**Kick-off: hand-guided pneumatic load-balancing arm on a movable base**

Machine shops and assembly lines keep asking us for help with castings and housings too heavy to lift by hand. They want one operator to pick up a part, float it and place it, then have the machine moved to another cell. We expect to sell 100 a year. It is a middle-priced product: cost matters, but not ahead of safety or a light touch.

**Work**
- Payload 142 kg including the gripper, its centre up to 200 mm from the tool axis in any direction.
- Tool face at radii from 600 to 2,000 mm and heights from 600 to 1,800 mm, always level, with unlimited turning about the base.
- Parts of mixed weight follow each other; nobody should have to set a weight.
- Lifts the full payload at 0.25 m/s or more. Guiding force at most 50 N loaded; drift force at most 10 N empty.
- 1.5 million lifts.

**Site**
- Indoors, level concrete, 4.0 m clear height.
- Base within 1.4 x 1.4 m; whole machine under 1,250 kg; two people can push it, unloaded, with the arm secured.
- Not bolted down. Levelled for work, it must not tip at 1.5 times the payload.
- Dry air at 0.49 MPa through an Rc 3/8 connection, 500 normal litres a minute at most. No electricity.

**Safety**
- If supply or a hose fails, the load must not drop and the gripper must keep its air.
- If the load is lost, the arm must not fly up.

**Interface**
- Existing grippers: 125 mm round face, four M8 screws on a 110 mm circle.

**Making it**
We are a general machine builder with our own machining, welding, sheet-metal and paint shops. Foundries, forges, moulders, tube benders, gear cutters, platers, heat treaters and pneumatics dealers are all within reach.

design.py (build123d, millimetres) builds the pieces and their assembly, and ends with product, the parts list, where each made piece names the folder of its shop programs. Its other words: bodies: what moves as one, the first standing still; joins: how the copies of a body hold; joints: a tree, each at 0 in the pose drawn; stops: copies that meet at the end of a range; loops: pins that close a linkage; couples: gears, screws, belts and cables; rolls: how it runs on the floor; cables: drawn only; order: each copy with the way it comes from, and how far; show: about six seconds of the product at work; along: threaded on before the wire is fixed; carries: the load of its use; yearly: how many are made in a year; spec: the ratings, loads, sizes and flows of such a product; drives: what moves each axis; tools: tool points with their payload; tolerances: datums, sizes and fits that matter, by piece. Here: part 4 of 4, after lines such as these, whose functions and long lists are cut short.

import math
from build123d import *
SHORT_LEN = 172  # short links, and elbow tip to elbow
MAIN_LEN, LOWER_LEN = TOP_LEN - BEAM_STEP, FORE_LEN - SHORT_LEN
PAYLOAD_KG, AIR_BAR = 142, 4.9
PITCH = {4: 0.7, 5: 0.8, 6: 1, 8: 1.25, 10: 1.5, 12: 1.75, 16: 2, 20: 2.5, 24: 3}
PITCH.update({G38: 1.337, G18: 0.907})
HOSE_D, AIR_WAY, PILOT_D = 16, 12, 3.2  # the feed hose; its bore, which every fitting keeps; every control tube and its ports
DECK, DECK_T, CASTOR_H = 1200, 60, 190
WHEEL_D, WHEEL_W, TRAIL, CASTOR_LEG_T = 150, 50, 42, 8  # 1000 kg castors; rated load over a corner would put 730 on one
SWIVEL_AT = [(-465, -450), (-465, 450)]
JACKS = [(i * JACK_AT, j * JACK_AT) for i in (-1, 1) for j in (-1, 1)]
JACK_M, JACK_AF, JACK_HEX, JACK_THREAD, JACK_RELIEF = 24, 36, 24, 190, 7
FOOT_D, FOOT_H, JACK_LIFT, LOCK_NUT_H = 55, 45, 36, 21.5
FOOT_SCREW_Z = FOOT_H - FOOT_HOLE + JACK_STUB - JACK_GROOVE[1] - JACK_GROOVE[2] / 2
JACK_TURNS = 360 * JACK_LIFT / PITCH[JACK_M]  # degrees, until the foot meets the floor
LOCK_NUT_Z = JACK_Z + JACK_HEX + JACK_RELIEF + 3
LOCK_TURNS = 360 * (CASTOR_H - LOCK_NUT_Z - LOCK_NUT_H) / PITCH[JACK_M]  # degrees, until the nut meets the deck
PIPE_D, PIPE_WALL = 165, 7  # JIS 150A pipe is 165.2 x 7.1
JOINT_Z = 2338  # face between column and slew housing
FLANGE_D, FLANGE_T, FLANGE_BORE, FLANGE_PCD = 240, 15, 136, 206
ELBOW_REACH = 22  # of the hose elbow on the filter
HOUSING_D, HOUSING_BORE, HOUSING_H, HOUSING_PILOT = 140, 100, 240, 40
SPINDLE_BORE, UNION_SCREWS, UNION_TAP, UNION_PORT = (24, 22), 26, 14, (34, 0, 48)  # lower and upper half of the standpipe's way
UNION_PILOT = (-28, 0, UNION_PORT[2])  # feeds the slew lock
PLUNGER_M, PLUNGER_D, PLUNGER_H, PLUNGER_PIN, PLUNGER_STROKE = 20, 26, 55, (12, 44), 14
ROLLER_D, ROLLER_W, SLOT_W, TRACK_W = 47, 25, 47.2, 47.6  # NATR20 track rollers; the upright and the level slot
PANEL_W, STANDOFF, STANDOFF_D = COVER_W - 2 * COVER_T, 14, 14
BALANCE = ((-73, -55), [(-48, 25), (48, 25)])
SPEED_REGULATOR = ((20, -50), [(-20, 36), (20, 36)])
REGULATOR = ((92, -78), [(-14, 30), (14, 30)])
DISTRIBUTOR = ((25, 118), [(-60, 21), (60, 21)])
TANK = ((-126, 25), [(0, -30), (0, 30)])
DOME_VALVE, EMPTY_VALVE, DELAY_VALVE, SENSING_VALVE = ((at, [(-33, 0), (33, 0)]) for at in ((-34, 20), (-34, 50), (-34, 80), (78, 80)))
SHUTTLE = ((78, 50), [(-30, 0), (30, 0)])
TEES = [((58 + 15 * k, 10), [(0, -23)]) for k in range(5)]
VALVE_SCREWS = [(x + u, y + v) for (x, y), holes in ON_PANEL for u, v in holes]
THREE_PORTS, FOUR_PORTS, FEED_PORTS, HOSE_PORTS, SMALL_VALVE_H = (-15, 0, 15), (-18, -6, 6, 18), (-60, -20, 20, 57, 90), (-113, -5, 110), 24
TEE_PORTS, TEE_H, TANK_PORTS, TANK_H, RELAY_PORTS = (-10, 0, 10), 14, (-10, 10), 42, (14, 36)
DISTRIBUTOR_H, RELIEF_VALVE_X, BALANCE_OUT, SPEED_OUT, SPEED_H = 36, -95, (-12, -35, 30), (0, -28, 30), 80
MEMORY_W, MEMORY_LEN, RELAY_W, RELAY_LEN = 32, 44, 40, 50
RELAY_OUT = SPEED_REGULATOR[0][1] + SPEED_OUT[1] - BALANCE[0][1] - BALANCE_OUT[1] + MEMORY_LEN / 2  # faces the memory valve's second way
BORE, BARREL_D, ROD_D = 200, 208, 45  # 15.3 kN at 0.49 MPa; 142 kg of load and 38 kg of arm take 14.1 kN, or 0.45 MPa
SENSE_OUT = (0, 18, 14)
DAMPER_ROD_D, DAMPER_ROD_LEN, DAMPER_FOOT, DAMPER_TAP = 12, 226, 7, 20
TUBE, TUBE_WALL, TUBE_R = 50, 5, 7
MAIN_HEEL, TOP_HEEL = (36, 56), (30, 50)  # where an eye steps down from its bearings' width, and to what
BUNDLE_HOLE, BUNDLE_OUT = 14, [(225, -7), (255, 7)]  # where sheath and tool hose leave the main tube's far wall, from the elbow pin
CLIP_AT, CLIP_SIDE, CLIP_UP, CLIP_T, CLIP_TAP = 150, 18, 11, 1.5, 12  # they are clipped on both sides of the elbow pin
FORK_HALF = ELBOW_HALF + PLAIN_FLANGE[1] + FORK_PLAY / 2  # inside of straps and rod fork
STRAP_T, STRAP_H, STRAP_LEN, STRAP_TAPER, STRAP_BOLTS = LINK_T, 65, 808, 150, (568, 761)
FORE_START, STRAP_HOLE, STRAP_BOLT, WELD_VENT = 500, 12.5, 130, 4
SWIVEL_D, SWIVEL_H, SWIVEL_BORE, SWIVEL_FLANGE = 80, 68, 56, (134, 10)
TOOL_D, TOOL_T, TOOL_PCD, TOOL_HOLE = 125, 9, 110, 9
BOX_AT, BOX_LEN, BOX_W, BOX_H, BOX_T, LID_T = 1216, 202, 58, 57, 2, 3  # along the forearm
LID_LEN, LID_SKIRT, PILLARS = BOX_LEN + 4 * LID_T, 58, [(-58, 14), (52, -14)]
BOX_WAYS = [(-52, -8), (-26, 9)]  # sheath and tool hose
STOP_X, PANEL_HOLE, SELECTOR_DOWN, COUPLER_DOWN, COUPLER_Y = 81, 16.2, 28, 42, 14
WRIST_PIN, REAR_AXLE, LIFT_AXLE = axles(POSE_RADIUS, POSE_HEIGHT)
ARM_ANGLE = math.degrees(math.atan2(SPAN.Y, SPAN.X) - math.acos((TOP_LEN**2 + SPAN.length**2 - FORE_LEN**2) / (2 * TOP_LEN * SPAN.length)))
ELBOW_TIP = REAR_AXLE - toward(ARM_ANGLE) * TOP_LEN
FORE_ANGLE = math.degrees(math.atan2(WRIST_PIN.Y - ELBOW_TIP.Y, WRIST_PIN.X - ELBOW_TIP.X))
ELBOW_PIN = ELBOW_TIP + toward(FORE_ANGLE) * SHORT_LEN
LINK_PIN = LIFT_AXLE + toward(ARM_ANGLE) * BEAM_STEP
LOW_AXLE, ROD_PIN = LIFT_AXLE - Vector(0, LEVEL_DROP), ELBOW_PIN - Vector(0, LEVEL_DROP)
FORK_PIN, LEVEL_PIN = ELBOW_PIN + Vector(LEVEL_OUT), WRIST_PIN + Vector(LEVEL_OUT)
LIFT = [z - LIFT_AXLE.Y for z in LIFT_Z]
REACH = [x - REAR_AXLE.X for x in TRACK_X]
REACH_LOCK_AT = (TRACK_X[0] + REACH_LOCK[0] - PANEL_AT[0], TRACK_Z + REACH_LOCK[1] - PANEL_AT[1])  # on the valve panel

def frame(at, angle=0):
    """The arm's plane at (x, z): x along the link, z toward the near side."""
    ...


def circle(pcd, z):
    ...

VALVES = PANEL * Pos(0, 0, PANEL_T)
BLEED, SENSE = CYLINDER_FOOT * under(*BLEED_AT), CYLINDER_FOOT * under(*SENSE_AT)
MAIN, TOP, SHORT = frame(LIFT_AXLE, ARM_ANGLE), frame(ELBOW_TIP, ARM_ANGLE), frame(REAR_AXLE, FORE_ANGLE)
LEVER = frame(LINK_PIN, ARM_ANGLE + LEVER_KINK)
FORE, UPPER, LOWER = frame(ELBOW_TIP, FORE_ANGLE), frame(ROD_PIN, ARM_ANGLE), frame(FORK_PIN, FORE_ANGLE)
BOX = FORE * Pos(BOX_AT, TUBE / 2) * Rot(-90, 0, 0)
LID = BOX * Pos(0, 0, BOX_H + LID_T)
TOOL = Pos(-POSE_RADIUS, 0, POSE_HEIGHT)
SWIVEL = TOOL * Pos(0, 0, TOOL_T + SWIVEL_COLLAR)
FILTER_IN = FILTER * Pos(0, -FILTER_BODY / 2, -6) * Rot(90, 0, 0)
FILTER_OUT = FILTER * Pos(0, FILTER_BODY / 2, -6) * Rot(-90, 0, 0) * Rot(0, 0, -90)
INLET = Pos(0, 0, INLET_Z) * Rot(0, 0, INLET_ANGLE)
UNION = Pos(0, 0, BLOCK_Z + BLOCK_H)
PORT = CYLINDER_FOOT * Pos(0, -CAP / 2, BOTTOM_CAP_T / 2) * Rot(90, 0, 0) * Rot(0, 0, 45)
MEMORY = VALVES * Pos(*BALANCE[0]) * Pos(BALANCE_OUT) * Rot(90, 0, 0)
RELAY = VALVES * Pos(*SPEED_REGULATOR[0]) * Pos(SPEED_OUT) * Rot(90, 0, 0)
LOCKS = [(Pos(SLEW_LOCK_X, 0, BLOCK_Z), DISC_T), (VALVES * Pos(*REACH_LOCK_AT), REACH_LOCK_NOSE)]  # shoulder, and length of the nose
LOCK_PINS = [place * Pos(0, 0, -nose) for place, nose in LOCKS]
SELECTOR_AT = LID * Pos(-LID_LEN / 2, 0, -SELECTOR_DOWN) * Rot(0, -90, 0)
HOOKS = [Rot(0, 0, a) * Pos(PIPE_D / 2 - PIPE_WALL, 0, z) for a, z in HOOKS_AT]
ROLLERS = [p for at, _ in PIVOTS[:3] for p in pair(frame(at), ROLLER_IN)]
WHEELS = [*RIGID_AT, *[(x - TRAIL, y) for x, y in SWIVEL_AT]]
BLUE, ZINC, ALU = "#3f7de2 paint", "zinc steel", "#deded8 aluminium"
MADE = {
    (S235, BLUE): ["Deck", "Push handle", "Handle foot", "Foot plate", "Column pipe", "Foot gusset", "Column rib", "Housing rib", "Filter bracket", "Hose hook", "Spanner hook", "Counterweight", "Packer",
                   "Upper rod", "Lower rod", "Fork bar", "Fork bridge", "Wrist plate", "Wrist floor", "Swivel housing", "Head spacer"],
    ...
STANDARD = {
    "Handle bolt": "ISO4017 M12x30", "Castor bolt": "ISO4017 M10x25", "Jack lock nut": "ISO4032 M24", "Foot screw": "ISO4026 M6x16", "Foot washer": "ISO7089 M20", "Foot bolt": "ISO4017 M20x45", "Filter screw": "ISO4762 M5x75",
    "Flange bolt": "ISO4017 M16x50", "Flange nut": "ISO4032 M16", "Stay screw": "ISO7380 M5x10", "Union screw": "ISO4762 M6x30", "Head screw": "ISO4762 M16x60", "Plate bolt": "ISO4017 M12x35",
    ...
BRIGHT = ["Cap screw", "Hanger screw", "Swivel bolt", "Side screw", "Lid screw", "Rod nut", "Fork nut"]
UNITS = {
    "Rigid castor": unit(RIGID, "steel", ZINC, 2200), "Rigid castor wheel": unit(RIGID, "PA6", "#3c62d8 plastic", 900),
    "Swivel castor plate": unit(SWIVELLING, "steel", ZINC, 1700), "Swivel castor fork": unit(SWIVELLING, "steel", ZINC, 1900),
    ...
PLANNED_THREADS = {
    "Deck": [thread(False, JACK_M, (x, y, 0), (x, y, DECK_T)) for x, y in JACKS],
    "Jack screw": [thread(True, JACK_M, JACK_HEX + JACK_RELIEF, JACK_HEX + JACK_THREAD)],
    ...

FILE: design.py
PIECES = {name: {"folder": name.lower().replace(" ", "_"), "material": material, "finish": finish} for (material, finish), names in MADE.items() for name in names}
for piece_name, planned in PLANNED_THREADS.items():
    PIECES[piece_name]["threads"] = planned
PIECES.update({name: {"bought": standard, **({"finish": ZINC} if name in BRIGHT else {})} for name, standard in STANDARD.items()})
PIECES.update(UNITS)


def n(name, *numbers):
    return [f"{name}-{k}" for k in numbers or [1]]


def upto(name, count):
    return n(name, *range(1, count + 1))


def ones(*names):
    return [f"{name}-1" for name in names]


def capped(*numbers):
    return n("Pin cap", *numbers) + n("Cap screw", *numbers)


def xyz(at, y=0):
    return [at.X, y, at.Y]


def needle(k):
    """The bearing behind this thrust ring."""
    return (upto("Needle bearing", 10) + upto("Wrist bearing", 2))[k - 1]


def needled(*numbers):
    return [needle(k) for k in numbers] + n("Thrust ring", *numbers)


PANEL_VALVES = ones("Regulator", "Distributor", "Sensing valve", "Delay valve", "Dome valve", "Empty valve", "Shuttle valve", "Memory tank") + upto("Tee", len(TEES))
BODIES = {
    "base": ones("Deck"),
    "head": ones("Spindle", "Grease ring", "Slew nut", "Union body", "Head base", "Valve panel", "Memory valve", "Relief valve", "Valve cover", "Top cap", "Barrel", "Bottom cap", "Cap O-ring",
                 "Rod bush", "Rod wiper", "Damper rod", "Blocking valve", "Bleed valve", "Sensing elbow", "Breather", "Balance valve", "Speed regulator", "Relay valve", "Slew lock", "Reach lock")
    + PANEL_VALVES + n("Standoff", 5, 6) + upto("Union screw", 2)
    + [c for name in ("Slew bearing cone", "Side plate", "Rail", "Head spacer", "Bumper", "Hanger", "Hanger washer", "Hanger screw") for c in upto(name, 2)]
    + [c for name in ("Head screw", "Plate dowel", "Stop pad", "Spacer bolt", "Standoff", "Panel screw", "Cover screw", "Tie rod", "Tie washer", "Tie nut") for c in upto(name, 4)]
    + upto("Plate bolt", 6) + upto("Rail screw", 6) + upto("Valve screw", len(VALVE_SCREWS)),
    "carriage": ones("Carriage block", "Floating joint", "Piston rod", "Piston", "Piston seal", "Guide ring", "Neck O-ring", "Damper body", "Rod end ball", "Low axle") + upto("Carriage cheek", 2)
    + n("Axle", 2) + capped(2, 3, 12, 13) + n("Guide washer", 3, 4, 5, 6) + n("Roller inner ring", 3, 4, 5, 6) + upto("Carriage spacer", 2),
    "short links": upto("Short link", 2) + ones("Axle", "Link pin") + capped(1, 4, 11) + upto("Guide washer", 2) + upto("Roller inner ring", 2),
    "main link": ones("Main tube", "Main eye", "Lever", "Elbow pad", "Tube clip", "Long clip screw") + n("Standoff", 7) + n("Sheath grommet", 3, 4) + upto("Lock washer", 4) + needled(3, 4, 5, 6, 9, 10)
    + n("Beam sleeve", 2, 3) + [c for name in ("Main cheek", "Main boss", "Counterweight", "Weight bolt", "Eye nut") for c in upto(name, 2)],
    "top link": ones("Top tube", "Top eye", "Shoulder eye", "Beam sleeve", "Eye sleeve") + needled(1, 2, 7, 8),
    "forearm": ones("Forearm tube", "Wrist eye", "Clip screw", "Control box", "Control lid", "Control bow", "Selector valve", "Stop valve", "Tool coupler", "Signal coupler")
    + [c for name in ("Forearm strap", "Crush sleeve", "Strap bolt", "Strap nut", "Arm pin", "Pillar", "Sheath grommet", "Side screw") for c in upto(name, 2)] + capped(5, 6)
    + upto("Packer", 4) + needled(11, 12) + n("Eye sleeve", 2) + n("Tube clip", 2) + upto("Lid screw", 4) + upto("Panel nut", 4),
    "elbow plates": ones("Near elbow plate", "Far elbow plate", "Rod pin") + capped(10) + upto("Elbow spacer", 2) + n("Rod end ball", 2) + upto("Elbow bush", 4),
    "upper rod": ones("Upper rod") + upto("Rod end", 2) + upto("Rod nut", 2),
    "lower rod": ones("Lower rod", "Fork bridge", "Fork stud") + upto("Fork nut", 2) + upto("Fork bar", 2) + n("Rod end", 3) + n("Rod nut", 3) + n("Arm pin", 3) + capped(9),
    "wrist": ones("Wrist floor", "Swivel housing", "Level pin") + [c for name in ("Wrist plate", "Wrist spacer", "Swivel bearing outer ring") for c in upto(name, 2)] + ones("Wrist pin") + capped(7, 8)
    + upto("Swivel bolt", 4) + n("Rod end ball", 3),
    "tool flange": ones("Tool flange", "Swivel spindle", "Swivel sleeve", "Swivel washer", "Swivel nut") + upto("Swivel bearing inner ring", 2),
    "selector": ones("Selector knob"), "stop button": ones("Stop button"), "inlet lever": ones("Inlet lever"), "bleed knob": ones("Bleed knob"),
    "slew pin": ones("Slew lock pin"), "reach pin": ones("Reach lock pin"),
    **{f"roller {k}": n("Roller", k) for k in range(1, 7)},
    **{f"wheel {k}": n("Rigid castor wheel", k) for k in (1, 2)},
    **{f"wheel {k + 2}": n("Swivel castor wheel", k) for k in (1, 2)},
    **{f"castor {k}": n("Swivel castor fork", k) for k in (1, 2)},
    **{f"jack {k}": n("Jack screw", k) for k in range(1, 5)},
    **{f"foot {k}": n("Jack foot", k) + n("Foot screw", k) for k in range(1, 5)},
    **{f"lock nut {k}": n("Jack lock nut", k) for k in range(1, 5)},
}


def joined(how, first, *others):
    return [[first, other, how] for group in others for other in group]


# Welds are MAG fillets, made in jigs before painting; forks are welded on a mandrel, and the toes round the main cheeks' noses are ground. The slew bearings are packed with grease.
# The main eye is butt-welded through the tube's whole wall, in its bevel and with its spigot as backing.
# Rubber pads are bonded with contact adhesive. Pipe threads take sealant; the pins' cap screws, the foot screws, the damper, the floating joint, the plungers and the fork stud take threadlocker.
# Pins and sliding spacers are bedded in their plates with removable retaining compound, so that they never turn there.
EYE_OF = 2 * ones("Shoulder eye") + 2 * n("Main boss", 1) + 2 * n("Main boss", 2) + 2 * ones("Top eye") + 2 * ones("Main eye") + 2 * ones("Wrist eye")
JOINS = (
    joined("weld", "Push handle-1", upto("Handle foot", 2))
    + joined("weld", "Column pipe-1", ones("Foot plate", "Slew flange", "Filter bracket", "Hose hook", "Spanner hook"), upto("Foot gusset", 4), upto("Column rib", 4))
    + joined("weld", "Foot plate-1", upto("Foot gusset", 4)) + joined("weld", "Slew flange-1", upto("Column rib", 4))
    + joined("weld", "Slew housing-1", n("Slew flange", 2), upto("Housing rib", 4)) + joined("weld", "Slew flange-2", upto("Housing rib", 4))
    + joined("weld", "Carriage block-1", upto("Carriage cheek", 2))
    + joined("weld", "Main tube-1", ones("Main eye")) + [join for cheek in upto("Main cheek", 2) for join in joined("weld", cheek, ones("Main tube", "Lever"), upto("Main boss", 2))]
    + joined("weld", "Top tube-1", ones("Top eye", "Shoulder eye")) + joined("weld", "Forearm tube-1", ones("Wrist eye"), upto("Packer", 4))
    + joined("weld", "Fork bridge-1", upto("Fork bar", 2)) + joined("weld", "Wrist floor-1", upto("Wrist plate", 2))
    + joined("weld", "Tool flange-1", ones("Swivel spindle"))
    + joined("press", "Slew housing-1", upto("Slew bearing cup", 2), ones("Slew seal"))
    # The grommets snap in behind a lip
    + joined("press", "Column pipe-1", ones("Grommet")) + joined("press", "Forearm tube-1", n("Sheath grommet", 1, 2)) + joined("press", "Main tube-1", n("Sheath grommet", 3, 4))
    + joined("press", "Head base-1", upto("Plate dowel", 4)) + joined("press", "Top cap-1", ones("Rod bush", "Rod wiper"))
    + joined("glue", "Side plate-1", n("Stop pad", 1, 2)) + joined("glue", "Side plate-2", n("Stop pad", 3, 4))
    + [["Bottom cap-1", "Bumper-1", "glue"], ["Top cap-1", "Bumper-2", "glue"], ["Lever-1", "Elbow pad-1", "glue"]]
    + [[f"Jack foot-{k}", f"Foot screw-{k}", "glue"] for k in range(1, 5)]
    + [join for k, seat_in in enumerate(EYE_OF, 1) for join in joined("press", seat_in, needled(k))]
    + [join for k, plate in enumerate(ones("Near elbow plate", "Far elbow plate"), 1) for join in joined("press", plate, n("Elbow bush", k, k + 2), n("Elbow spacer", k))]
    + [join for k in (1, 2) for plate, bedded in (("Short link", ones("Axle", "Link pin")), ("Carriage cheek", n("Axle", 2) + n("Carriage spacer", k)), ("Forearm strap", upto("Arm pin", 2)),
                                                  ("Wrist plate", ones("Wrist pin") + n("Wrist spacer", k)), ("Fork bar", n("Arm pin", 3))) for join in joined("glue", f"{plate}-{k}", bedded)]
    + joined("press", "Swivel housing-1", upto("Swivel bearing outer ring", 2))
)

X, Y, Z = [1, 0, 0], [0, 1, 0], [0, 0, 1]
NEAR, FAR, BELOW, FRONT = [0, -1, 0], Y, [0, 0, -1], [-1, 0, 0]


def way(place, *local):
    return list((place * Pos(*local)).position - place.position)


def spot(place, *local):
    return list((place * Pos(*local)).position)


def hinge(name, on, moves, at, axis=Y, **more):
    return {"name": name, "type": "hinge", "on": on, "moves": moves, "at": at, "axis": axis, **more}


JOINTS = [
    hinge("slew", "base", "head", [0, 0, JOINT_Z + HOUSING_H / 2], Z),
    {"name": "lift", "type": "slide", "on": "head", "moves": "carriage", "at": xyz(LIFT_AXLE), "axis": Z, "range": LIFT, "after": {"slew": 90, "reach.slide": 0}},
    # At work nothing clamps the reach: the counterweight balances it to within 4 N at the tool, and the hand leads it
    {"name": "reach", "type": "turn-slide", "on": "head", "moves": "short links", "at": xyz(REAR_AXLE), "axis": X, "about": Y, "range": {"slide": REACH},
     "after": {"lift": 0}, "holds_by": "hand"},
    hinge("shoulder", "carriage", "main link", xyz(LIFT_AXLE)),
    hinge("top link", "short links", "top link", xyz(REAR_AXLE)),

    hinge("elbow", "main link", "forearm", xyz(ELBOW_PIN)),
    hinge("elbow plates", "forearm", "elbow plates", xyz(ELBOW_PIN)),
    hinge("upper rod", "carriage", "upper rod", xyz(LOW_AXLE)),
    hinge("lower rod", "elbow plates", "lower rod", xyz(FORK_PIN)),
    hinge("wrist", "forearm", "wrist", xyz(WRIST_PIN)),
    hinge("tool swivel", "wrist", "tool flange", spot(SWIVEL, 0, 0, SWIVEL_H / 2), Z),
    # Held one way it lifts, the other way it lowers; let go, it springs back to the middle
    hinge("selector", "forearm", "selector", spot(SELECTOR_AT, 0, 0, 5), way(SELECTOR_AT, 0, 0, 1), range=[-45, 45], holds_by="hand"),
    {"name": "stop button", "type": "slide", "on": "forearm", "moves": "stop button", "at": spot(LID, STOP_X, 0, 5), "axis": way(LID, 0, 0, -1), "range": [0, 4], "holds_by": ones("Stop valve", "Stop button")},
    hinge("inlet valve", "base", "inlet lever", spot(FILTER_IN, 0, 17, 26), Z, range=[0, 90], holds_by=ones("Inlet valve", "Inlet lever")),
    hinge("bleed valve", "head", "bleed knob", spot(BLEED, 0, 0, 26), Z, range=[0, 90], holds_by=ones("Bleed valve", "Bleed knob")),
    # The supply holds both pins back, as they stand here. For moving, the arm is folded over the push handle and the inlet valve is shut: the springs then lock slew and reach
    *[{"name": f"{axis.lower()} lock", "type": "slide", "on": "head", "moves": f"{axis.lower()} pin", "at": spot(place, 0, 0, PLUNGER_PIN[1] / 2), "axis": way(place, 0, 0, -1),
       "range": [0, PLUNGER_STROKE], "after": {"lift": 0, "reach.slide": REACH[0]}, "holds_by": ones(f"{axis} lock", f"{axis} lock pin")} for axis, place in zip(("Slew", "Reach"), LOCK_PINS)],
    *[hinge(f"roller {k}", "short links" if k < 3 else "carriage", f"roller {k}", spot(place, 0, 0, ROLLER_W / 2)) for k, place in enumerate(ROLLERS, 1)],
    *[hinge(f"castor {k}", "base", f"castor {k}", [x, y, CASTOR_H - 22], Z) for k, (x, y) in enumerate(SWIVEL_AT, 1)],
    *[hinge(f"wheel {k}", "base" if k < 3 else f"castor {k - 2}", f"wheel {k}", [x, y, WHEEL_D / 2]) for k, (x, y) in enumerate(WHEELS, 1)],
    # A jack is listed down to the floor; it goes 20 further and lifts the wheels, with one diameter of thread still in the deck
    *[{"name": f"jack {k}", "type": "screw", "on": "base", "moves": f"jack {k}", "at": [x, y, CASTOR_H + DECK_T / 2], "axis": BELOW, "pitch": PITCH[JACK_M],
       "range": [0, JACK_TURNS]} for k, (x, y) in enumerate(JACKS, 1)],
    *[hinge(f"foot {k}", f"jack {k}", f"foot {k}", [x, y, JACK_LIFT + FOOT_SCREW_Z], Z) for k, (x, y) in enumerate(JACKS, 1)],
    # A lock nut's range is that with its jack up; with the jack down it runs further, to the deck again
    *[{"name": f"lock nut {k}", "type": "screw", "on": f"jack {k}", "moves": f"lock nut {k}", "at": [x, y, LOCK_NUT_Z + LOCK_NUT_H / 2], "axis": Z, "pitch": PITCH[JACK_M],
       "range": [0, LOCK_TURNS]} for k, (x, y) in enumerate(JACKS, 1)],
]


def put(what, side=None, travel=None, **more):
    what = [what] if isinstance(what, str) else what
    return {"put": what, **({"from": side, "travel": travel} if side else {}), **more}


def group(name, *steps):
    return {"group": name, "steps": list(steps)}


def both(name, first, travel):
    """A near and a far copy, each from its own side."""
    return [put(n(name, first), NEAR, travel), put(n(name, first + 1), FAR, travel)]


def bearings(first, between=None):
    """Two needle bearings, the sleeve between them and the thrust rings that shut them in: nothing is left loose in the eye."""
    return [put(needle(first + 1), FAR, 40), put(n("Thrust ring", first + 1), FAR, 10), *([put(between, NEAR, 70)] if between else []),
            put(needle(first), NEAR, 40), put(n("Thrust ring", first), NEAR, 10)]


def cap_on(k, side=NEAR):
    return [put(n("Pin cap", k), side, 20), put(n("Cap screw", k), side, 30)]


def pinned(pin_copy, k):
    return [put(pin_copy, FAR, 130), *cap_on(k)]


def rod_ends(k):
    return n("Rod end", k) + n("Rod end ball", k)


def elbow_plate_group(name, k, side):
    """Its bushes go in from outside, its spacer from inside."""
    return [group(name.lower(), put(n(name)), put(n("Elbow bush", k, k + 2), side, 20), put(n("Elbow spacer", k), [-v for v in side], 20)), put(f"@{name.lower()}", side, 30)]


RADIAL = [X, Y, FRONT, NEAR]
UP_ARM, DOWN_ARM, DOWN_FORE, UP_FORE = way(MAIN, 1, 0, 0), way(MAIN, -1, 0, 0), way(FORE, 1, 0, 0), way(FORE, -1, 0, 0)
OFF_BOX, INTO_BOX = way(BOX, 0, 0, 1), way(BOX, 0, 0, -1)
# The whole arm is pinned together on a bench
ARM_ORDER = [
    group("main link", put("Main tube-1"), put("Main eye-1", DOWN_ARM, 30), put("Main cheek-2", FAR, 20), put("Lever-1", NEAR, 60), put("Main cheek-1", NEAR, 20), put(upto("Main boss", 2), NEAR, 90),
          put("Elbow pad-1", way(LEVER, 0, 1, 0), 30), put(n("Sheath grommet", 3, 4), FAR, 20), *bearings(3, "Beam sleeve-2"), *bearings(5, "Beam sleeve-3"), *bearings(9)),
    put("@main link"),
    group("carriage", put("Carriage block-1"), *both("Carriage cheek", 1, 20), put("Floating joint-1", BELOW, 30)),
    put("@carriage", BELOW, 150), put("Axle-2", NEAR, 160),
    group("upper rod", put("Upper rod-1"),
          group("upper end", put(rod_ends(1)), put("Rod nut-1", DOWN_ARM, 50)), put("@upper end", UP_ARM, 40),
          group("lower end", put(rod_ends(2)), put("Rod nut-2", UP_ARM, 50)), put("@lower end", DOWN_ARM, 40)),
    put("@upper rod", DOWN_ARM, 150), *both("Carriage spacer", 1, 50), put("Low axle-1", NEAR, 160),
    *both("Short link", 1, 20), *pinned("Link pin-1", 4),
    group("top link", put("Top tube-1"), put("Top eye-1", DOWN_ARM, 30), put("Shoulder eye-1", UP_ARM, 30), *bearings(1, "Beam sleeve-1"), *bearings(7, "Eye sleeve-1")),
    put("@top link", Z, 200), put("Axle-1", NEAR, 160), put(n("Guide washer", 1, 3, 5), NEAR, 40), put(n("Guide washer", 2, 4, 6), FAR, 40),
    *elbow_plate_group("Far elbow plate", 2, FAR), *elbow_plate_group("Near elbow plate", 1, NEAR), *pinned("Rod pin-1", 10),
    group("forearm", put("Forearm tube-1"), put("Wrist eye-1", DOWN_FORE, 30), put(upto("Crush sleeve", 2), NEAR, 60), *both("Packer", 1, 20), *both("Packer", 3, 20), *bearings(11, "Eye sleeve-2"),
          put(upto("Side screw", 2), NEAR, 20), put("Forearm strap-2", FAR, 20)),
    put("@forearm", FAR, 100), put("Forearm strap-1", NEAR, 20), *pinned("Arm pin-1", 5), *pinned("Arm pin-2", 6),
    put(upto("Strap bolt", 2), NEAR, 140), put(upto("Strap nut", 2), FAR, 40),
    group("lower rod", put("Fork bridge-1"), *both("Fork bar", 1, 20), put("Fork stud-1", DOWN_FORE, 40), put("Fork nut-1", DOWN_FORE, 70), put("Fork nut-2", DOWN_FORE, 50), put("Lower rod-1", DOWN_FORE, 50),
          group("wrist end", put(rod_ends(3)), put("Rod nut-3", UP_FORE, 50)), put("@wrist end", DOWN_FORE, 40)),
    put("@lower rod", way(FORE, 0, -1, 0), 100), *pinned("Arm pin-3", 9),
    group("tool flange", put("Swivel spindle-1"), put("Tool flange-1", BELOW, 20)),
    group("swivel", put("Swivel housing-1"), put(n("Swivel bearing outer ring") + n("Swivel bearing inner ring"), BELOW, 20), put("Swivel sleeve-1", Z, 60),
          put(n("Swivel bearing outer ring", 2) + n("Swivel bearing inner ring", 2), Z, 20)),
    group("wrist", put("Wrist floor-1"), *both("Wrist plate", 1, 20), put("@swivel", BELOW, 20), put(upto("Swivel bolt", 4), BELOW, 70),
          put("@tool flange", BELOW, 120), put("Swivel washer-1", Z, 180), put("Swivel nut-1", Z, 180)),
    put("@wrist", X, 220), *pinned("Wrist pin-1", 7), *both("Wrist spacer", 1, 40), *pinned("Level pin-1", 8),
    put("Standoff-7", FAR, 20), put(upto("Tube clip", 2), FAR, 30), put(ones("Long clip screw", "Clip screw"), FAR, 40),
    put("Control box-1", OFF_BOX, 30), put(upto("Pillar", 2) + upto("Sheath grommet", 2), OFF_BOX, 70),
    group("lid", put("Control lid-1"), put("Control bow-1", OFF_BOX, 40), put(n("Lid screw", 3, 4), INTO_BOX, 70),
          put("Selector valve-1", DOWN_FORE, 14), put("Panel nut-1", UP_FORE, 14), put("Selector knob-1", UP_FORE, 30),
          put(ones("Tool coupler", "Signal coupler"), DOWN_FORE, 20), put(n("Panel nut", 3, 4), UP_FORE, 12),
          put("Stop valve-1", INTO_BOX, 70), put("Panel nut-2", OFF_BOX, 14), put("Stop button-1", OFF_BOX, 30)),
    put("@lid", OFF_BOX, 70), put(upto("Lid screw", 2), OFF_BOX, 20),
]
ORDER = [
    put("Deck-1"),
    group("handle", put("Push handle-1"), put(upto("Handle foot", 2), BELOW, 20)), put("@handle", Z, 50), put(upto("Handle bolt", 2), Z, 50),
    *[put(n("Rigid castor", k) + n("Rigid castor wheel", k), BELOW, 30) for k in (1, 2)],
    *[put(n("Swivel castor plate", k) + n("Swivel castor fork", k) + n("Swivel castor wheel", k), BELOW, 30) for k in (1, 2)],
    put(upto("Castor bolt", 16), BELOW, 30),
    *[step for k in range(1, 5) for step in (
        group(f"jack {k}", put(n("Jack screw", k)), put(n("Jack foot", k), BELOW, 30), put(n("Foot screw", k), FAR, 20), put(n("Jack lock nut", k), Z, 190)), put(f"@jack {k}", BELOW, 120))],
    group("column", put("Foot plate-1"), put("Column pipe-1", Z, 30), put("Slew flange-1", Z, 30), *[put(n("Foot gusset", k), Z, 30) for k in range(1, 5)],
          *[put(n("Column rib", k), side, 40) for k, side in enumerate(RADIAL, 1)], put("Filter bracket-1", FRONT, 40),
          *[put(name, way(place, 1, 0, 0), 40) for name, place in zip(ones("Hose hook", "Spanner hook"), HOOKS)]),
    put("@column", Z, 50), put(upto("Foot washer", 4), Z, 20), put(upto("Foot bolt", 4), Z, 50),
    # The slew unit is piped and leak-tested with its hose on; as it is lowered, a draw wire brings the hose out through the column's side
    group("slew unit", put("Slew housing-1"), put("Slew flange-2", BELOW, 60), *[put(n("Housing rib", k), side, 50) for k, side in enumerate(RADIAL, 1)], put("Grease nipple-1", way(INLET, 1, 0, 0), 20),
          put(n("Slew bearing cup") + n("Slew bearing cone"), Z, 60), put("Slew seal-1", Z, 30), put(n("Slew bearing cup", 2) + n("Slew bearing cone", 2), BELOW, 60),
          put("Spindle-1", Z, 310), put("Grease ring-1", BELOW, 40), put("Slew nut-1", BELOW, 40),
          group("standpipe", put("Standpipe-1"), put("Pipe elbow-1", BELOW, 20)), put("@standpipe", BELOW, 400),
          put(n("Standoff", 5, 6), Z, 20), put(ones("Union stem", "Union body"), Z, 30), put(upto("Union screw", 2), Z, 50),
          put(n("Pillar", 3, 4), BELOW, 20), put("Pipe stay-1", BELOW, 30), put(upto("Stay screw", 2), BELOW, 20)),
    put("@slew unit", Z, 130), put(upto("Flange bolt", 4), Z, 55),
    *[put(n("Flange nut", k), path=[[0, 0, -30], way(place, 120, 0, 0)]) for k, place in enumerate(circle(FLANGE_PCD, 0), 1)],
    put("Grommet-1", way(INLET, 1, 0, 0), 20),
    put("Head base-1", Z, 110), put(upto("Head screw", 4), Z, 70), put(ones("Slew lock", "Slew lock pin"), Z, 80),
    put(n("Plate dowel", 1, 3), NEAR, 30), put(n("Plate dowel", 2, 4), FAR, 30),
    *[group(f"side {k}", put(n("Side plate", k)), put(n("Rail", k), side, 30), put(n("Rail screw", 3 * k - 2, 3 * k - 1, 3 * k), Z, 65), put(n("Stop pad", 2 * k - 1, 2 * k), side, 30))
      for k, side in ((1, NEAR), (2, FAR))],
    # The slung arm goes against the far plate, with its axles' ends in the slots, and the near plate closes the head over it
    put("@side 2", FAR, 30), put(n("Plate bolt", 2, 4, 6), FAR, 45), put(upto("Head spacer", 2), NEAR, 20), put(n("Spacer bolt", 2, 4), FAR, 45),
    group("arm", *ARM_ORDER), put("@arm", NEAR, 200),
    put("@side 1", NEAR, 40), put(n("Plate bolt", 1, 3, 5) + n("Spacer bolt", 1, 3), NEAR, 45),
    *[step for k in (1, 2, 3) for roller, cap, side in ((2 * k - 1, k, NEAR), (2 * k, k + 10, FAR)) for step in (put(n("Roller", roller) + n("Roller inner ring", roller), side, 40), *cap_on(cap, side))],
    # The seals listed as opened are stretched over their piece into the groove
    group("piston", put("Piston-1"), put("Piston seal-1", in_place="opened"), put("Guide ring-1", in_place="opened"), put("Neck O-ring-1", BELOW, 30),
          put(ones("Damper body", "Damper rod"), BELOW, 280), put("Piston rod-1", Z, 250)),
    group("top cap", put("Top cap-1"), put("Rod bush-1", BELOW, 40), put("Rod wiper-1", Z, 20), put("Bumper-2", BELOW, 20), put("Breather-1", NEAR, 20)),
    group("cylinder", put("Bottom cap-1"), put("Cap O-ring-1", in_place="opened"), put("Bumper-1", Z, 20), put("@piston", Z, 30), put("Barrel-1", Z, 350), put("@top cap", Z, 120),
          put(upto("Hanger", 2), Z, 30), put(upto("Tie rod", 4), BELOW, 330), put(upto("Tie washer", 4), BELOW, 30), put(upto("Tie nut", 4), BELOW, 30),
          put("Blocking valve-1", NEAR, 20), put(ones("Bleed valve", "Bleed knob"), BELOW, 20), put("Sensing elbow-1", BELOW, 20)),
    put("@cylinder", BELOW, 110), *both("Hanger washer", 1, 20), *both("Hanger screw", 1, 50),
    *both("Counterweight", 1, 20), *both("Lock washer", 1, 20), *both("Lock washer", 3, 20), put(upto("Weight bolt", 2), FAR, 200), put(upto("Eye nut", 2), NEAR, 30),
    group("balance valve", put("Balance valve-1"), put("Memory valve-1", BELOW, 20)),
    group("speed regulator", put("Speed regulator-1"), put("Relay valve-1", BELOW, 20)),
    group("valves", put("Valve panel-1"), put(ones("Reach lock", "Reach lock pin"), NEAR, 20), put("@balance valve", NEAR, 40), put("@speed regulator", NEAR, 40), put(PANEL_VALVES, NEAR, 40),
          put(upto("Valve screw", len(VALVE_SCREWS)), NEAR, 100), put("Relief valve-1", NEAR, 20)),
    put(upto("Standoff", 4), NEAR, 20), put("@valves", NEAR, 30), put(upto("Panel screw", 4), NEAR, 100),
    group("filter", put("Filter regulator-1"), put(ones("Inlet valve", "Inlet lever"), NEAR, 20), put("Hose elbow-1", FAR, 20)),
    put("@filter", FRONT, 30), put(upto("Filter screw", 2), FRONT, 85),
    put("Valve cover-1", NEAR, 150), put(n("Cover screw", 1, 2), FRONT, 20), put(n("Cover screw", 3, 4), X, 20),
]


def at(body, place, point, heading):
    return [body, spot(place, *point), way(place, *heading)]


def line(d, finish, *stations):
    return {"d": d, "finish": finish, "through": list(stations)}


def front_port(valve, x, height=SMALL_VALVE_H, y=0):
    return valve[0][0] + x, valve[0][1] + y, height + 10


def over_valves(*points):
    """Stations at all but the first and last point, each heading from the point before it to the next."""
    return [at("head", VALVES, point, (Vector(after[:2]) - Vector(before[:2])).normalized()) for before, point, after in zip(points, points[1:], points[2:])]


def pilot(start, end, crown, leave=Z, arrive=BELOW):
    """A tube that arches over the valves; crown: its height half way, or the points that it passes."""
    points = crown if isinstance(crown, list) else [((start[0] + end[0]) / 2, (start[1] + end[1]) / 2, crown)]
    return line(PILOT_D, "black rubber", at("head", VALVES, start, leave), *over_valves(start, *points, end), at("head", VALVES, end, arrive))


def to_cylinder(port, x, *stations):
    """A tube that runs down between balance valve and speed regulator, and on beside the cylinder's hose."""
    return line(PILOT_D, "black rubber", at("head", VALVES, port, Z), *over_valves(port, (port[0] - 35, -3, 46 - x), (x, -45, 46 - x), (x, -100, 46 - x), (x - 45, -165, 64), (x - 50, -300)), *stations)


def in_box(*stations):
    return line(PILOT_D, "black rubber", *[at("forearm", BOX, point, heading) for point, heading in stations])


def through_arm(k):
    """Stations of the sheath (0) or the tool hose (1), from under the head to the control box."""
    side, (out, y), (x, way_y) = 2 * k - 1, BUNDLE_OUT[k], BOX_WAYS[k]
    link_clip, strap_clip = -MAIN_HEEL[1] / 2 - STANDOFF - CLIP_UP, -FORK_HALF - STRAP_T - CLIP_UP
    return [at("head", WORLD, (-122 + 13 * k, -125, 2560), (-0.1, 0.3, -1)), at("head", WORLD, (-140 + 13 * k, -62, 2500), (-0.5, 1, 0)), at("head", WORLD, (-190, -7 * side, 2600), Z),
            at("head", WORLD, (-162, -7 * side, 2688), Z),
            *[at("main link", MAIN, point, heading) for point, heading in (
                ((48, -62, 7 * side), (-0.75, 0.66, 0)), ((-10, -32, 7 * side), (-1, 0.25, 0)), ((-120, y, 7 * side), FRONT), ((out + 60 - MAIN_LEN, y, 11.5), FRONT),
                ((out + 30 - MAIN_LEN, y, 11.5), FRONT), ((out - MAIN_LEN, y, -18.5), BELOW), ((out - MAIN_LEN, y, -TUBE / 2 - 2), BELOW),
                ((out - 30 - MAIN_LEN, y, -57), FRONT), ((CLIP_AT - MAIN_LEN, 4.5 * side, link_clip), FRONT), ((CLIP_AT - 55 - MAIN_LEN, 4.5 * side, strap_clip), FRONT))],
            at("elbow plates", frame(ELBOW_PIN, (ARM_ANGLE + FORE_ANGLE) / 2), (12 - 5 * side, 0, strap_clip - 6), NEAR),
            *[at("forearm", FORE, point, heading) for point, heading in (
                ((SHORT_LEN + CLIP_AT, -4.5 * side, strap_clip), X), ((395 + 14 * k, 42, -FORK_HALF - STRAP_T / 2), (1, 0, 0.8)), ((FORE_START - 5, -12 * side + 2, -8 * side), X),
                ((STRAP_BOLTS[0], -14.5 * side, 0), X), ((STRAP_BOLTS[1], -14.5 * side, 0), X))],
            at("forearm", BOX, (x - 30, way_y, -38), X), at("forearm", BOX, (x, way_y, -8), Z), at("forearm", BOX, (x, way_y, 8), Z)]


WORLD = Location()
# Ports of the small valves, from left to right
SENSING_PILOT, SENSING_IN, SENSING_OUT = (front_port(SENSING_VALVE, x) for x in THREE_PORTS)
SHUTTLE_UP, SHUTTLE_OUT, SHUTTLE_DOWN = (front_port(SHUTTLE, x) for x in THREE_PORTS)
DELAY_OUT, DELAY_IN, DELAY_PILOT = (front_port(DELAY_VALVE, x) for x in THREE_PORTS)
DOME_OUT, DOME_IN, DOME_PILOT = (front_port(DOME_VALVE, x) for x in THREE_PORTS)
EMPTY_OUT, EMPTY_PILOT, EMPTY_PRESET, EMPTY_SENSED = (front_port(EMPTY_VALVE, x) for x in FOUR_PORTS)
SENSE_TEE, RUN_TEE, FLOAT_TEE, UP_TEE, DOWN_TEE = ([front_port(junction, 0, TEE_H, y) for y in TEE_PORTS] for junction in TEES)
TANK_OUT, TANK_IN = (front_port(TANK, 0, TANK_H, y) for y in TANK_PORTS)
FEEDS = [front_port(DISTRIBUTOR, x, DISTRIBUTOR_H) for x in FEED_PORTS]
PRESET_IN, PRESET_OUT = ((REGULATOR[0][0], REGULATOR[0][1] + 31, z) for z in (34, 18))
DOME, SPEED_PILOT, REACH_LOCK_PORT = front_port(BALANCE, 0, 94), front_port(SPEED_REGULATOR, 0, SPEED_H, 14), (*REACH_LOCK_AT, PLUNGER_H + 10)
MEMORY_PILOT = front_port(BALANCE, BALANCE_OUT[0], BALANCE_OUT[2] + MEMORY_W / 2, BALANCE_OUT[1] - MEMORY_LEN / 2)
RELAY_UP, RELAY_DOWN = (front_port(SPEED_REGULATOR, SPEED_OUT[0], SPEED_OUT[2] + RELAY_W / 2, SPEED_OUT[1] - y) for y in RELAY_PORTS)
HOSE_ENDS = [(DISTRIBUTOR[0][0] + x, DISTRIBUTOR[0][1] - 23, 22) for x in HOSE_PORTS]
SPLIT = (-15, -135, 100)  # where the five pilot tubes leave their sheath
SHEATH_END = ((*BOX_WAYS[0], 8), Z)
SELECTOR_PORTS = [(LID_T + 36 - LID_LEN / 2, 0, BOX_H + LID_T - SELECTOR_DOWN + z) for z in (-10, 0, 10)]
STOP_PORTS = [(STOP_X + x, 0, BOX_H - 36) for x in (-10, 0, 10)]
TOOL_PORT, SIGNAL_PORT = ((LID_LEN / 2 - 10, j * COUPLER_Y, BOX_H + LID_T - COUPLER_DOWN) for j in (1, -1))
#   Feed, 12 mm bore: inlet valve, filter-regulator, standpipe, rotary union, distributor; then balance valve (float) or speed regulator and relay valve (up, down);
#     then memory valve, blocking valve, cylinder. The rated load at full speed loses 0.026 MPa on that way, of the 0.03 in hand. The relief valve limits the lift to 170 kg.
#   Run: the stop valve's signal, through the sensing valve. The stop button, a burst tube or a falling supply takes it away, and the blocking valve shuts.
#     The bleed valve, on the cylinder's side of that, then lowers a load at 35 mm/s and empties the cylinder for service.
#   Sense: a tube in which no working air flows brings the barrel's own pressure to the speed regulator and, through the open dome valve, to memory tank and dome.
#   Up and down: the memory valve, at rest, joins the cylinder to the relay valve, which is shut until the selector opens it. The speed regulator keeps the relay's inlet 0.016 MPa over
#     the barrel, so the piston rises at 38 mm/s with 142 kg and at 64 empty; the exhaust throttle gives 38 down with 142 kg, and less with less.
#     The selector's signal, through the shuttle valve, shuts the delay valve at 0.5 bar, before the relay valve opens at 1.5.
#   Float: let go, the relay valve shuts and the load stops on the air shut in. 2 s later the delay valve passes the run signal: the dome valve shuts the resting pressure in tank and dome,
#     and the memory valve gives the cylinder to the balance valve, which keeps that pressure while the hand leads the load. No weight is set by hand.
#   Restart: without the run signal the dome valve is open, so through stop, bleed and lock-out the dome follows the barrel, and a reset finds no stored pressure to lift with.
#   Empty: a tool that holds no part sends air to the signal coupler, and the empty valve gives the dome the regulator's 0.09 MPa, set once for arm and tool.
#   Lost load, or a burst feed: the air in the barrel cannot be throttled, so the damper in the piston rod does it. It closes from 0.64 m/s of the tool and takes 0.5 s to slow it
#     to 40 mm/s, which adds under half the load: 20 kN on the floating joint, and 32 on the folded arm's top link.
#   Through the arm: a sheath of five 3.2 mm tubes (supply, run, up, down, no part), and the tool's own 8 mm hose, whose non-return valve keeps the grip when the supply fails.
CABLES = [
    line(HOSE_D, "black rubber", at("base", FILTER_OUT, (30, 0, ELBOW_REACH), X), at("base", WORLD, (-118, 50, 1480), (0.08, 0, 1)), at("base", WORLD, (-116, 52, 1900), Z),
         at("base", INLET, (PIPE_D / 2 + 50, 0, -50), Z), at("base", INLET, (PIPE_D / 2, 0, 0), FRONT), at("base", INLET, (30, 0, 0), FRONT)),
    line(HOSE_D, "black rubber", at("head", UNION, UNION_PORT, X), at("head", UNION, (100, -4, 42), (1, -0.2, -0.2)), at("head", UNION, (160, -66, 8), (0, -1, -0.5)),
         at("head", UNION, (112, -121, -12), FRONT), at("head", VALVES, (HOSE_ENDS[2][0], -150, 22), Y), at("head", VALVES, HOSE_ENDS[2], Y)),
    line(HOSE_D, "black rubber", at("head", VALVES, HOSE_ENDS[0], NEAR), at("head", VALVES, (BALANCE[0][0] - 15, BALANCE[0][1] + 45, BALANCE_OUT[2]), NEAR)),
    line(HOSE_D, "black rubber", at("head", VALVES, HOSE_ENDS[1], NEAR), at("head", VALVES, (SPEED_REGULATOR[0][0], SPEED_REGULATOR[0][1] - SPEED_OUT[1] + 10, SPEED_OUT[2]), NEAR)),
    line(HOSE_D, "black rubber", at("head", RELAY, (-RELAY_W / 2 - 10, 0, RELAY_OUT), FRONT), at("head", MEMORY, (MEMORY_W / 2 + 10, 0, MEMORY_LEN / 2), FRONT)),
    line(HOSE_D, "black rubber", at("head", MEMORY, (0, 0, MEMORY_LEN + 10), Z), at("head", WORLD, (-156, -140, 2560), BELOW), at("head", WORLD, (-158, -140, 2400), (-0.12, 0, -1)),
         at("head", PORT, (34, 0, 19), FRONT)),
    # Supply
    line(PILOT_D, "black rubber", at("head", UNION, UNION_PILOT, FRONT), at("head", LOCKS[0][0], (0, 0, PLUNGER_H + 10), BELOW)),
    pilot(FEEDS[0], REACH_LOCK_PORT, 108), pilot(FEEDS[2], SENSING_IN, 68), pilot(FEEDS[3], PRESET_IN, [(112, 74, 76), (130, -4, 52)], arrive=NEAR),
    # Run
    pilot(SENSING_OUT, RUN_TEE[2], 76), pilot(RUN_TEE[1], DELAY_IN, 84),
    to_cylinder(RUN_TEE[0], -28, at("head", WORLD, (-170, -160, 2400), (-0.12, 0, -1)), at("head", PORT, (25, 0, 80), FRONT), at("head", PORT, (0, 0, 52), BELOW)),
    # Sense
    to_cylinder(SENSE_TEE[0], -18, at("head", WORLD, (-146, -152, 2400), (-0.12, 0, -1)), at("head", SENSE, (25, 58, -10), (-0.5, -0.3, 1)), at("head", SENSE, SENSE_OUT, NEAR)),
    pilot(SENSE_TEE[1], SPEED_PILOT, [(36, -16, 112)]), pilot(SENSE_TEE[2], DOME_IN, 72), pilot(DOME_OUT, EMPTY_SENSED, 58),
    pilot(EMPTY_OUT, TANK_IN, 80), pilot(TANK_OUT, DOME, [(-92, -30, 124)]), pilot(PRESET_OUT, EMPTY_PRESET, [(62, -16, 34), (30, 20, 48), (-2, 50, 64)], leave=Y),
    # Up and down
    pilot(UP_TEE[0], RELAY_UP, [(62, -72, 84)]), pilot(DOWN_TEE[0], RELAY_DOWN, [(72, -86, 92)]), pilot(UP_TEE[2], SHUTTLE_UP, 54), pilot(DOWN_TEE[2], SHUTTLE_DOWN, 52),
    pilot(SHUTTLE_OUT, DELAY_PILOT, 70),
    # Float
    pilot(DELAY_OUT, FLOAT_TEE[2], 96), pilot(FLOAT_TEE[1], DOME_PILOT, 64), pilot(FLOAT_TEE[0], MEMORY_PILOT, [(58, -50, 72), (36, -128, 74), (-50, -124, 84)]),
    *[pilot(port, SPLIT, [crown], arrive=NEAR) for port, crown in (
        (FEEDS[1], (-8, 40, 112)), (SENSING_PILOT, (10, 10, 116)), (UP_TEE[1], (44, -62, 112)), (DOWN_TEE[1], (56, -66, 118)), (EMPTY_PILOT, (-26, -10, 100)))],
    # Sheath and hose have 200 of slack under the head for the lift. At the elbow they cross the pin's axis outside the far strap, so folding does not change their length
    line(9.5, "#23408e plastic", at("head", VALVES, SPLIT, NEAR), *through_arm(0)),
    line(8, "#23408e plastic", at("head", VALVES, FEEDS[4], Z), at("head", VALVES, (FEEDS[4][0] + 10, 50, 104), NEAR), at("head", VALVES, (90, -70, 108), (-0.8, -1, 0)),
         at("head", VALVES, (SPLIT[0] + 25, SPLIT[1] - 15, 108), (-0.5, -1, 0)), *through_arm(1),
         *[at("forearm", BOX, point, heading) for point, heading in (((BOX_WAYS[1][0], 10, 22), Z), ((2, 19, 48), X), ((62, 19, 21), (1, 0, -0.3)), (TOOL_PORT, X))]),
    # The tubes in the box are long enough to be plugged with the lid lifted clear of the walls
    *[in_box(SHEATH_END, ((-28, -21, z), X), ((x, -10, z), Y), ((x - 22, 0, z), FRONT), ((x0, y0, z), FRONT)) for x, (x0, y0, z) in zip((8, 18), SELECTOR_PORTS[1:])],
    in_box(SHEATH_END, ((-32, -8, 24), X), ((15, -5, 9), X), ((60, -2, 9), X), (STOP_PORTS[0], Z)),
    in_box(SHEATH_END, ((-32, -13, 24), X), ((15, -9, 5), X), ((68, -4, 5), X), (STOP_PORTS[1], Z)),
    in_box((STOP_PORTS[2], BELOW), ((78, 4, 5), FRONT), ((25, 3, 14), FRONT), ((-30, 0, 18), FRONT), (SELECTOR_PORTS[0], FRONT)),
    in_box(SHEATH_END, ((-32, -20, 24), X), ((10, -23, 10), X), ((52, -23, 26), X), (SIGNAL_PORT, X)),
]
LIFT_NEWTONS = round(AIR_BAR / 10 * math.pi * (BORE**2 - DAMPER_ROD_D**2) / 4)
product = {
    "name": "Pneumatic pantograph balancer, 142 kg, on a movable base",
    "yearly": 100,
    "pieces": PIECES,
    "bodies": BODIES,
    "joins": JOINS,
    "joints": JOINTS,
    "loops": [{"between": ["main link", "short links"], "at": xyz(LINK_PIN), "axis": Y},
              {"between": ["top link", "forearm"], "at": xyz(ELBOW_TIP), "axis": Y},
              {"between": ["upper rod", "elbow plates"], "at": xyz(ROD_PIN), "axis": Y},
              {"between": ["lower rod", "wrist"], "at": xyz(LEVEL_PIN), "axis": Y}],
    "couples": [{"follows": f"roller {k}", "drive": "reach.slide", "between": [f"Roller-{k}", f"Rail-{k}"], "friction": True} for k in (1, 2)],
    "rolls": {"along": X, "wheels": [[f"wheel {k}", wheel_copy] for k, wheel_copy in enumerate(upto("Rigid castor wheel", 2) + upto("Swivel castor wheel", 2), 1)]},
    "stops": [{"joint": "reach.slide", "at": REACH[k], "between": ["Roller-1", f"Stop pad-{k + 1}"]} for k in (0, 1)]
    + [{"joint": "lift", "at": LIFT[k], "between": ["Piston-1", f"Bumper-{k + 1}"]} for k in (0, 1)]
    + [{"joint": f"lock nut {k}", "at": LOCK_TURNS, "between": [f"Jack lock nut-{k}", "Deck-1"]} for k in range(1, 5)],
    # The cylinder only pushes, and the load's weight lowers it; its brake is the air that the blocking valve shuts in, with the safety damper
    "drives": [{"joint": "lift", "by": ["Barrel-1", "Piston-1"], "rated": LIFT_NEWTONS, "peak": LIFT_NEWTONS, "speed": 38, "brake": True}],
    "tools": [{"on": "Tool flange-1", "at": spot(TOOL, 0, 0, 0), "payload_kg": PAYLOAD_KG}],
    "cables": CABLES,
    "carries": [{"on": ["Tool flange-1"], "newtons": round(PAYLOAD_KG * 9.81)}],
    "order": ORDER,
    # The dowel holes are reamed through the side plates into the head base, with the three bolted up and the slots in line
    "tolerances": {"together": [["Head base", "Side plate"]]},
    "show": [{"move": {f"jack {k}": JACK_TURNS for k in range(1, 5)}, "seconds": 0.8}]
    + [{"move": {"lift": lift, "reach.slide": reach, "slew": slew, "tool swivel": swivel}, "seconds": seconds} for lift, reach, slew, swivel, seconds in (
        (30, 170, 0, 0, 1.2), (5, 170, 0, 0, 0.7), (60, 120, 0, 0, 1.5), (115, 225, 80, 90, 1.6), (80, 225, 80, 90, 1), (30, 0, 0, 0, 1.6), (0, 0, 0, 0, 0.8))],
    "spec": {"grams": 1075000, "mates": [["Tool flange-1", f"PCD {TOOL_PCD}"]], "loads": [{"in": "Barrel-1", "bar": AIR_BAR}],
             "flows": [{"of": "air", "bar": AIR_BAR, "in": start, "out": end, "bore": AIR_WAY - 2} for start, end in (
                 (spot(FILTER_IN, 0, 0, 38), spot(FILTER_OUT, 28, 0, ELBOW_REACH)),
                 (spot(INLET, 28, 0, 0), spot(UNION * Pos(UNION_PORT), -2, 0, 0)))]},
}
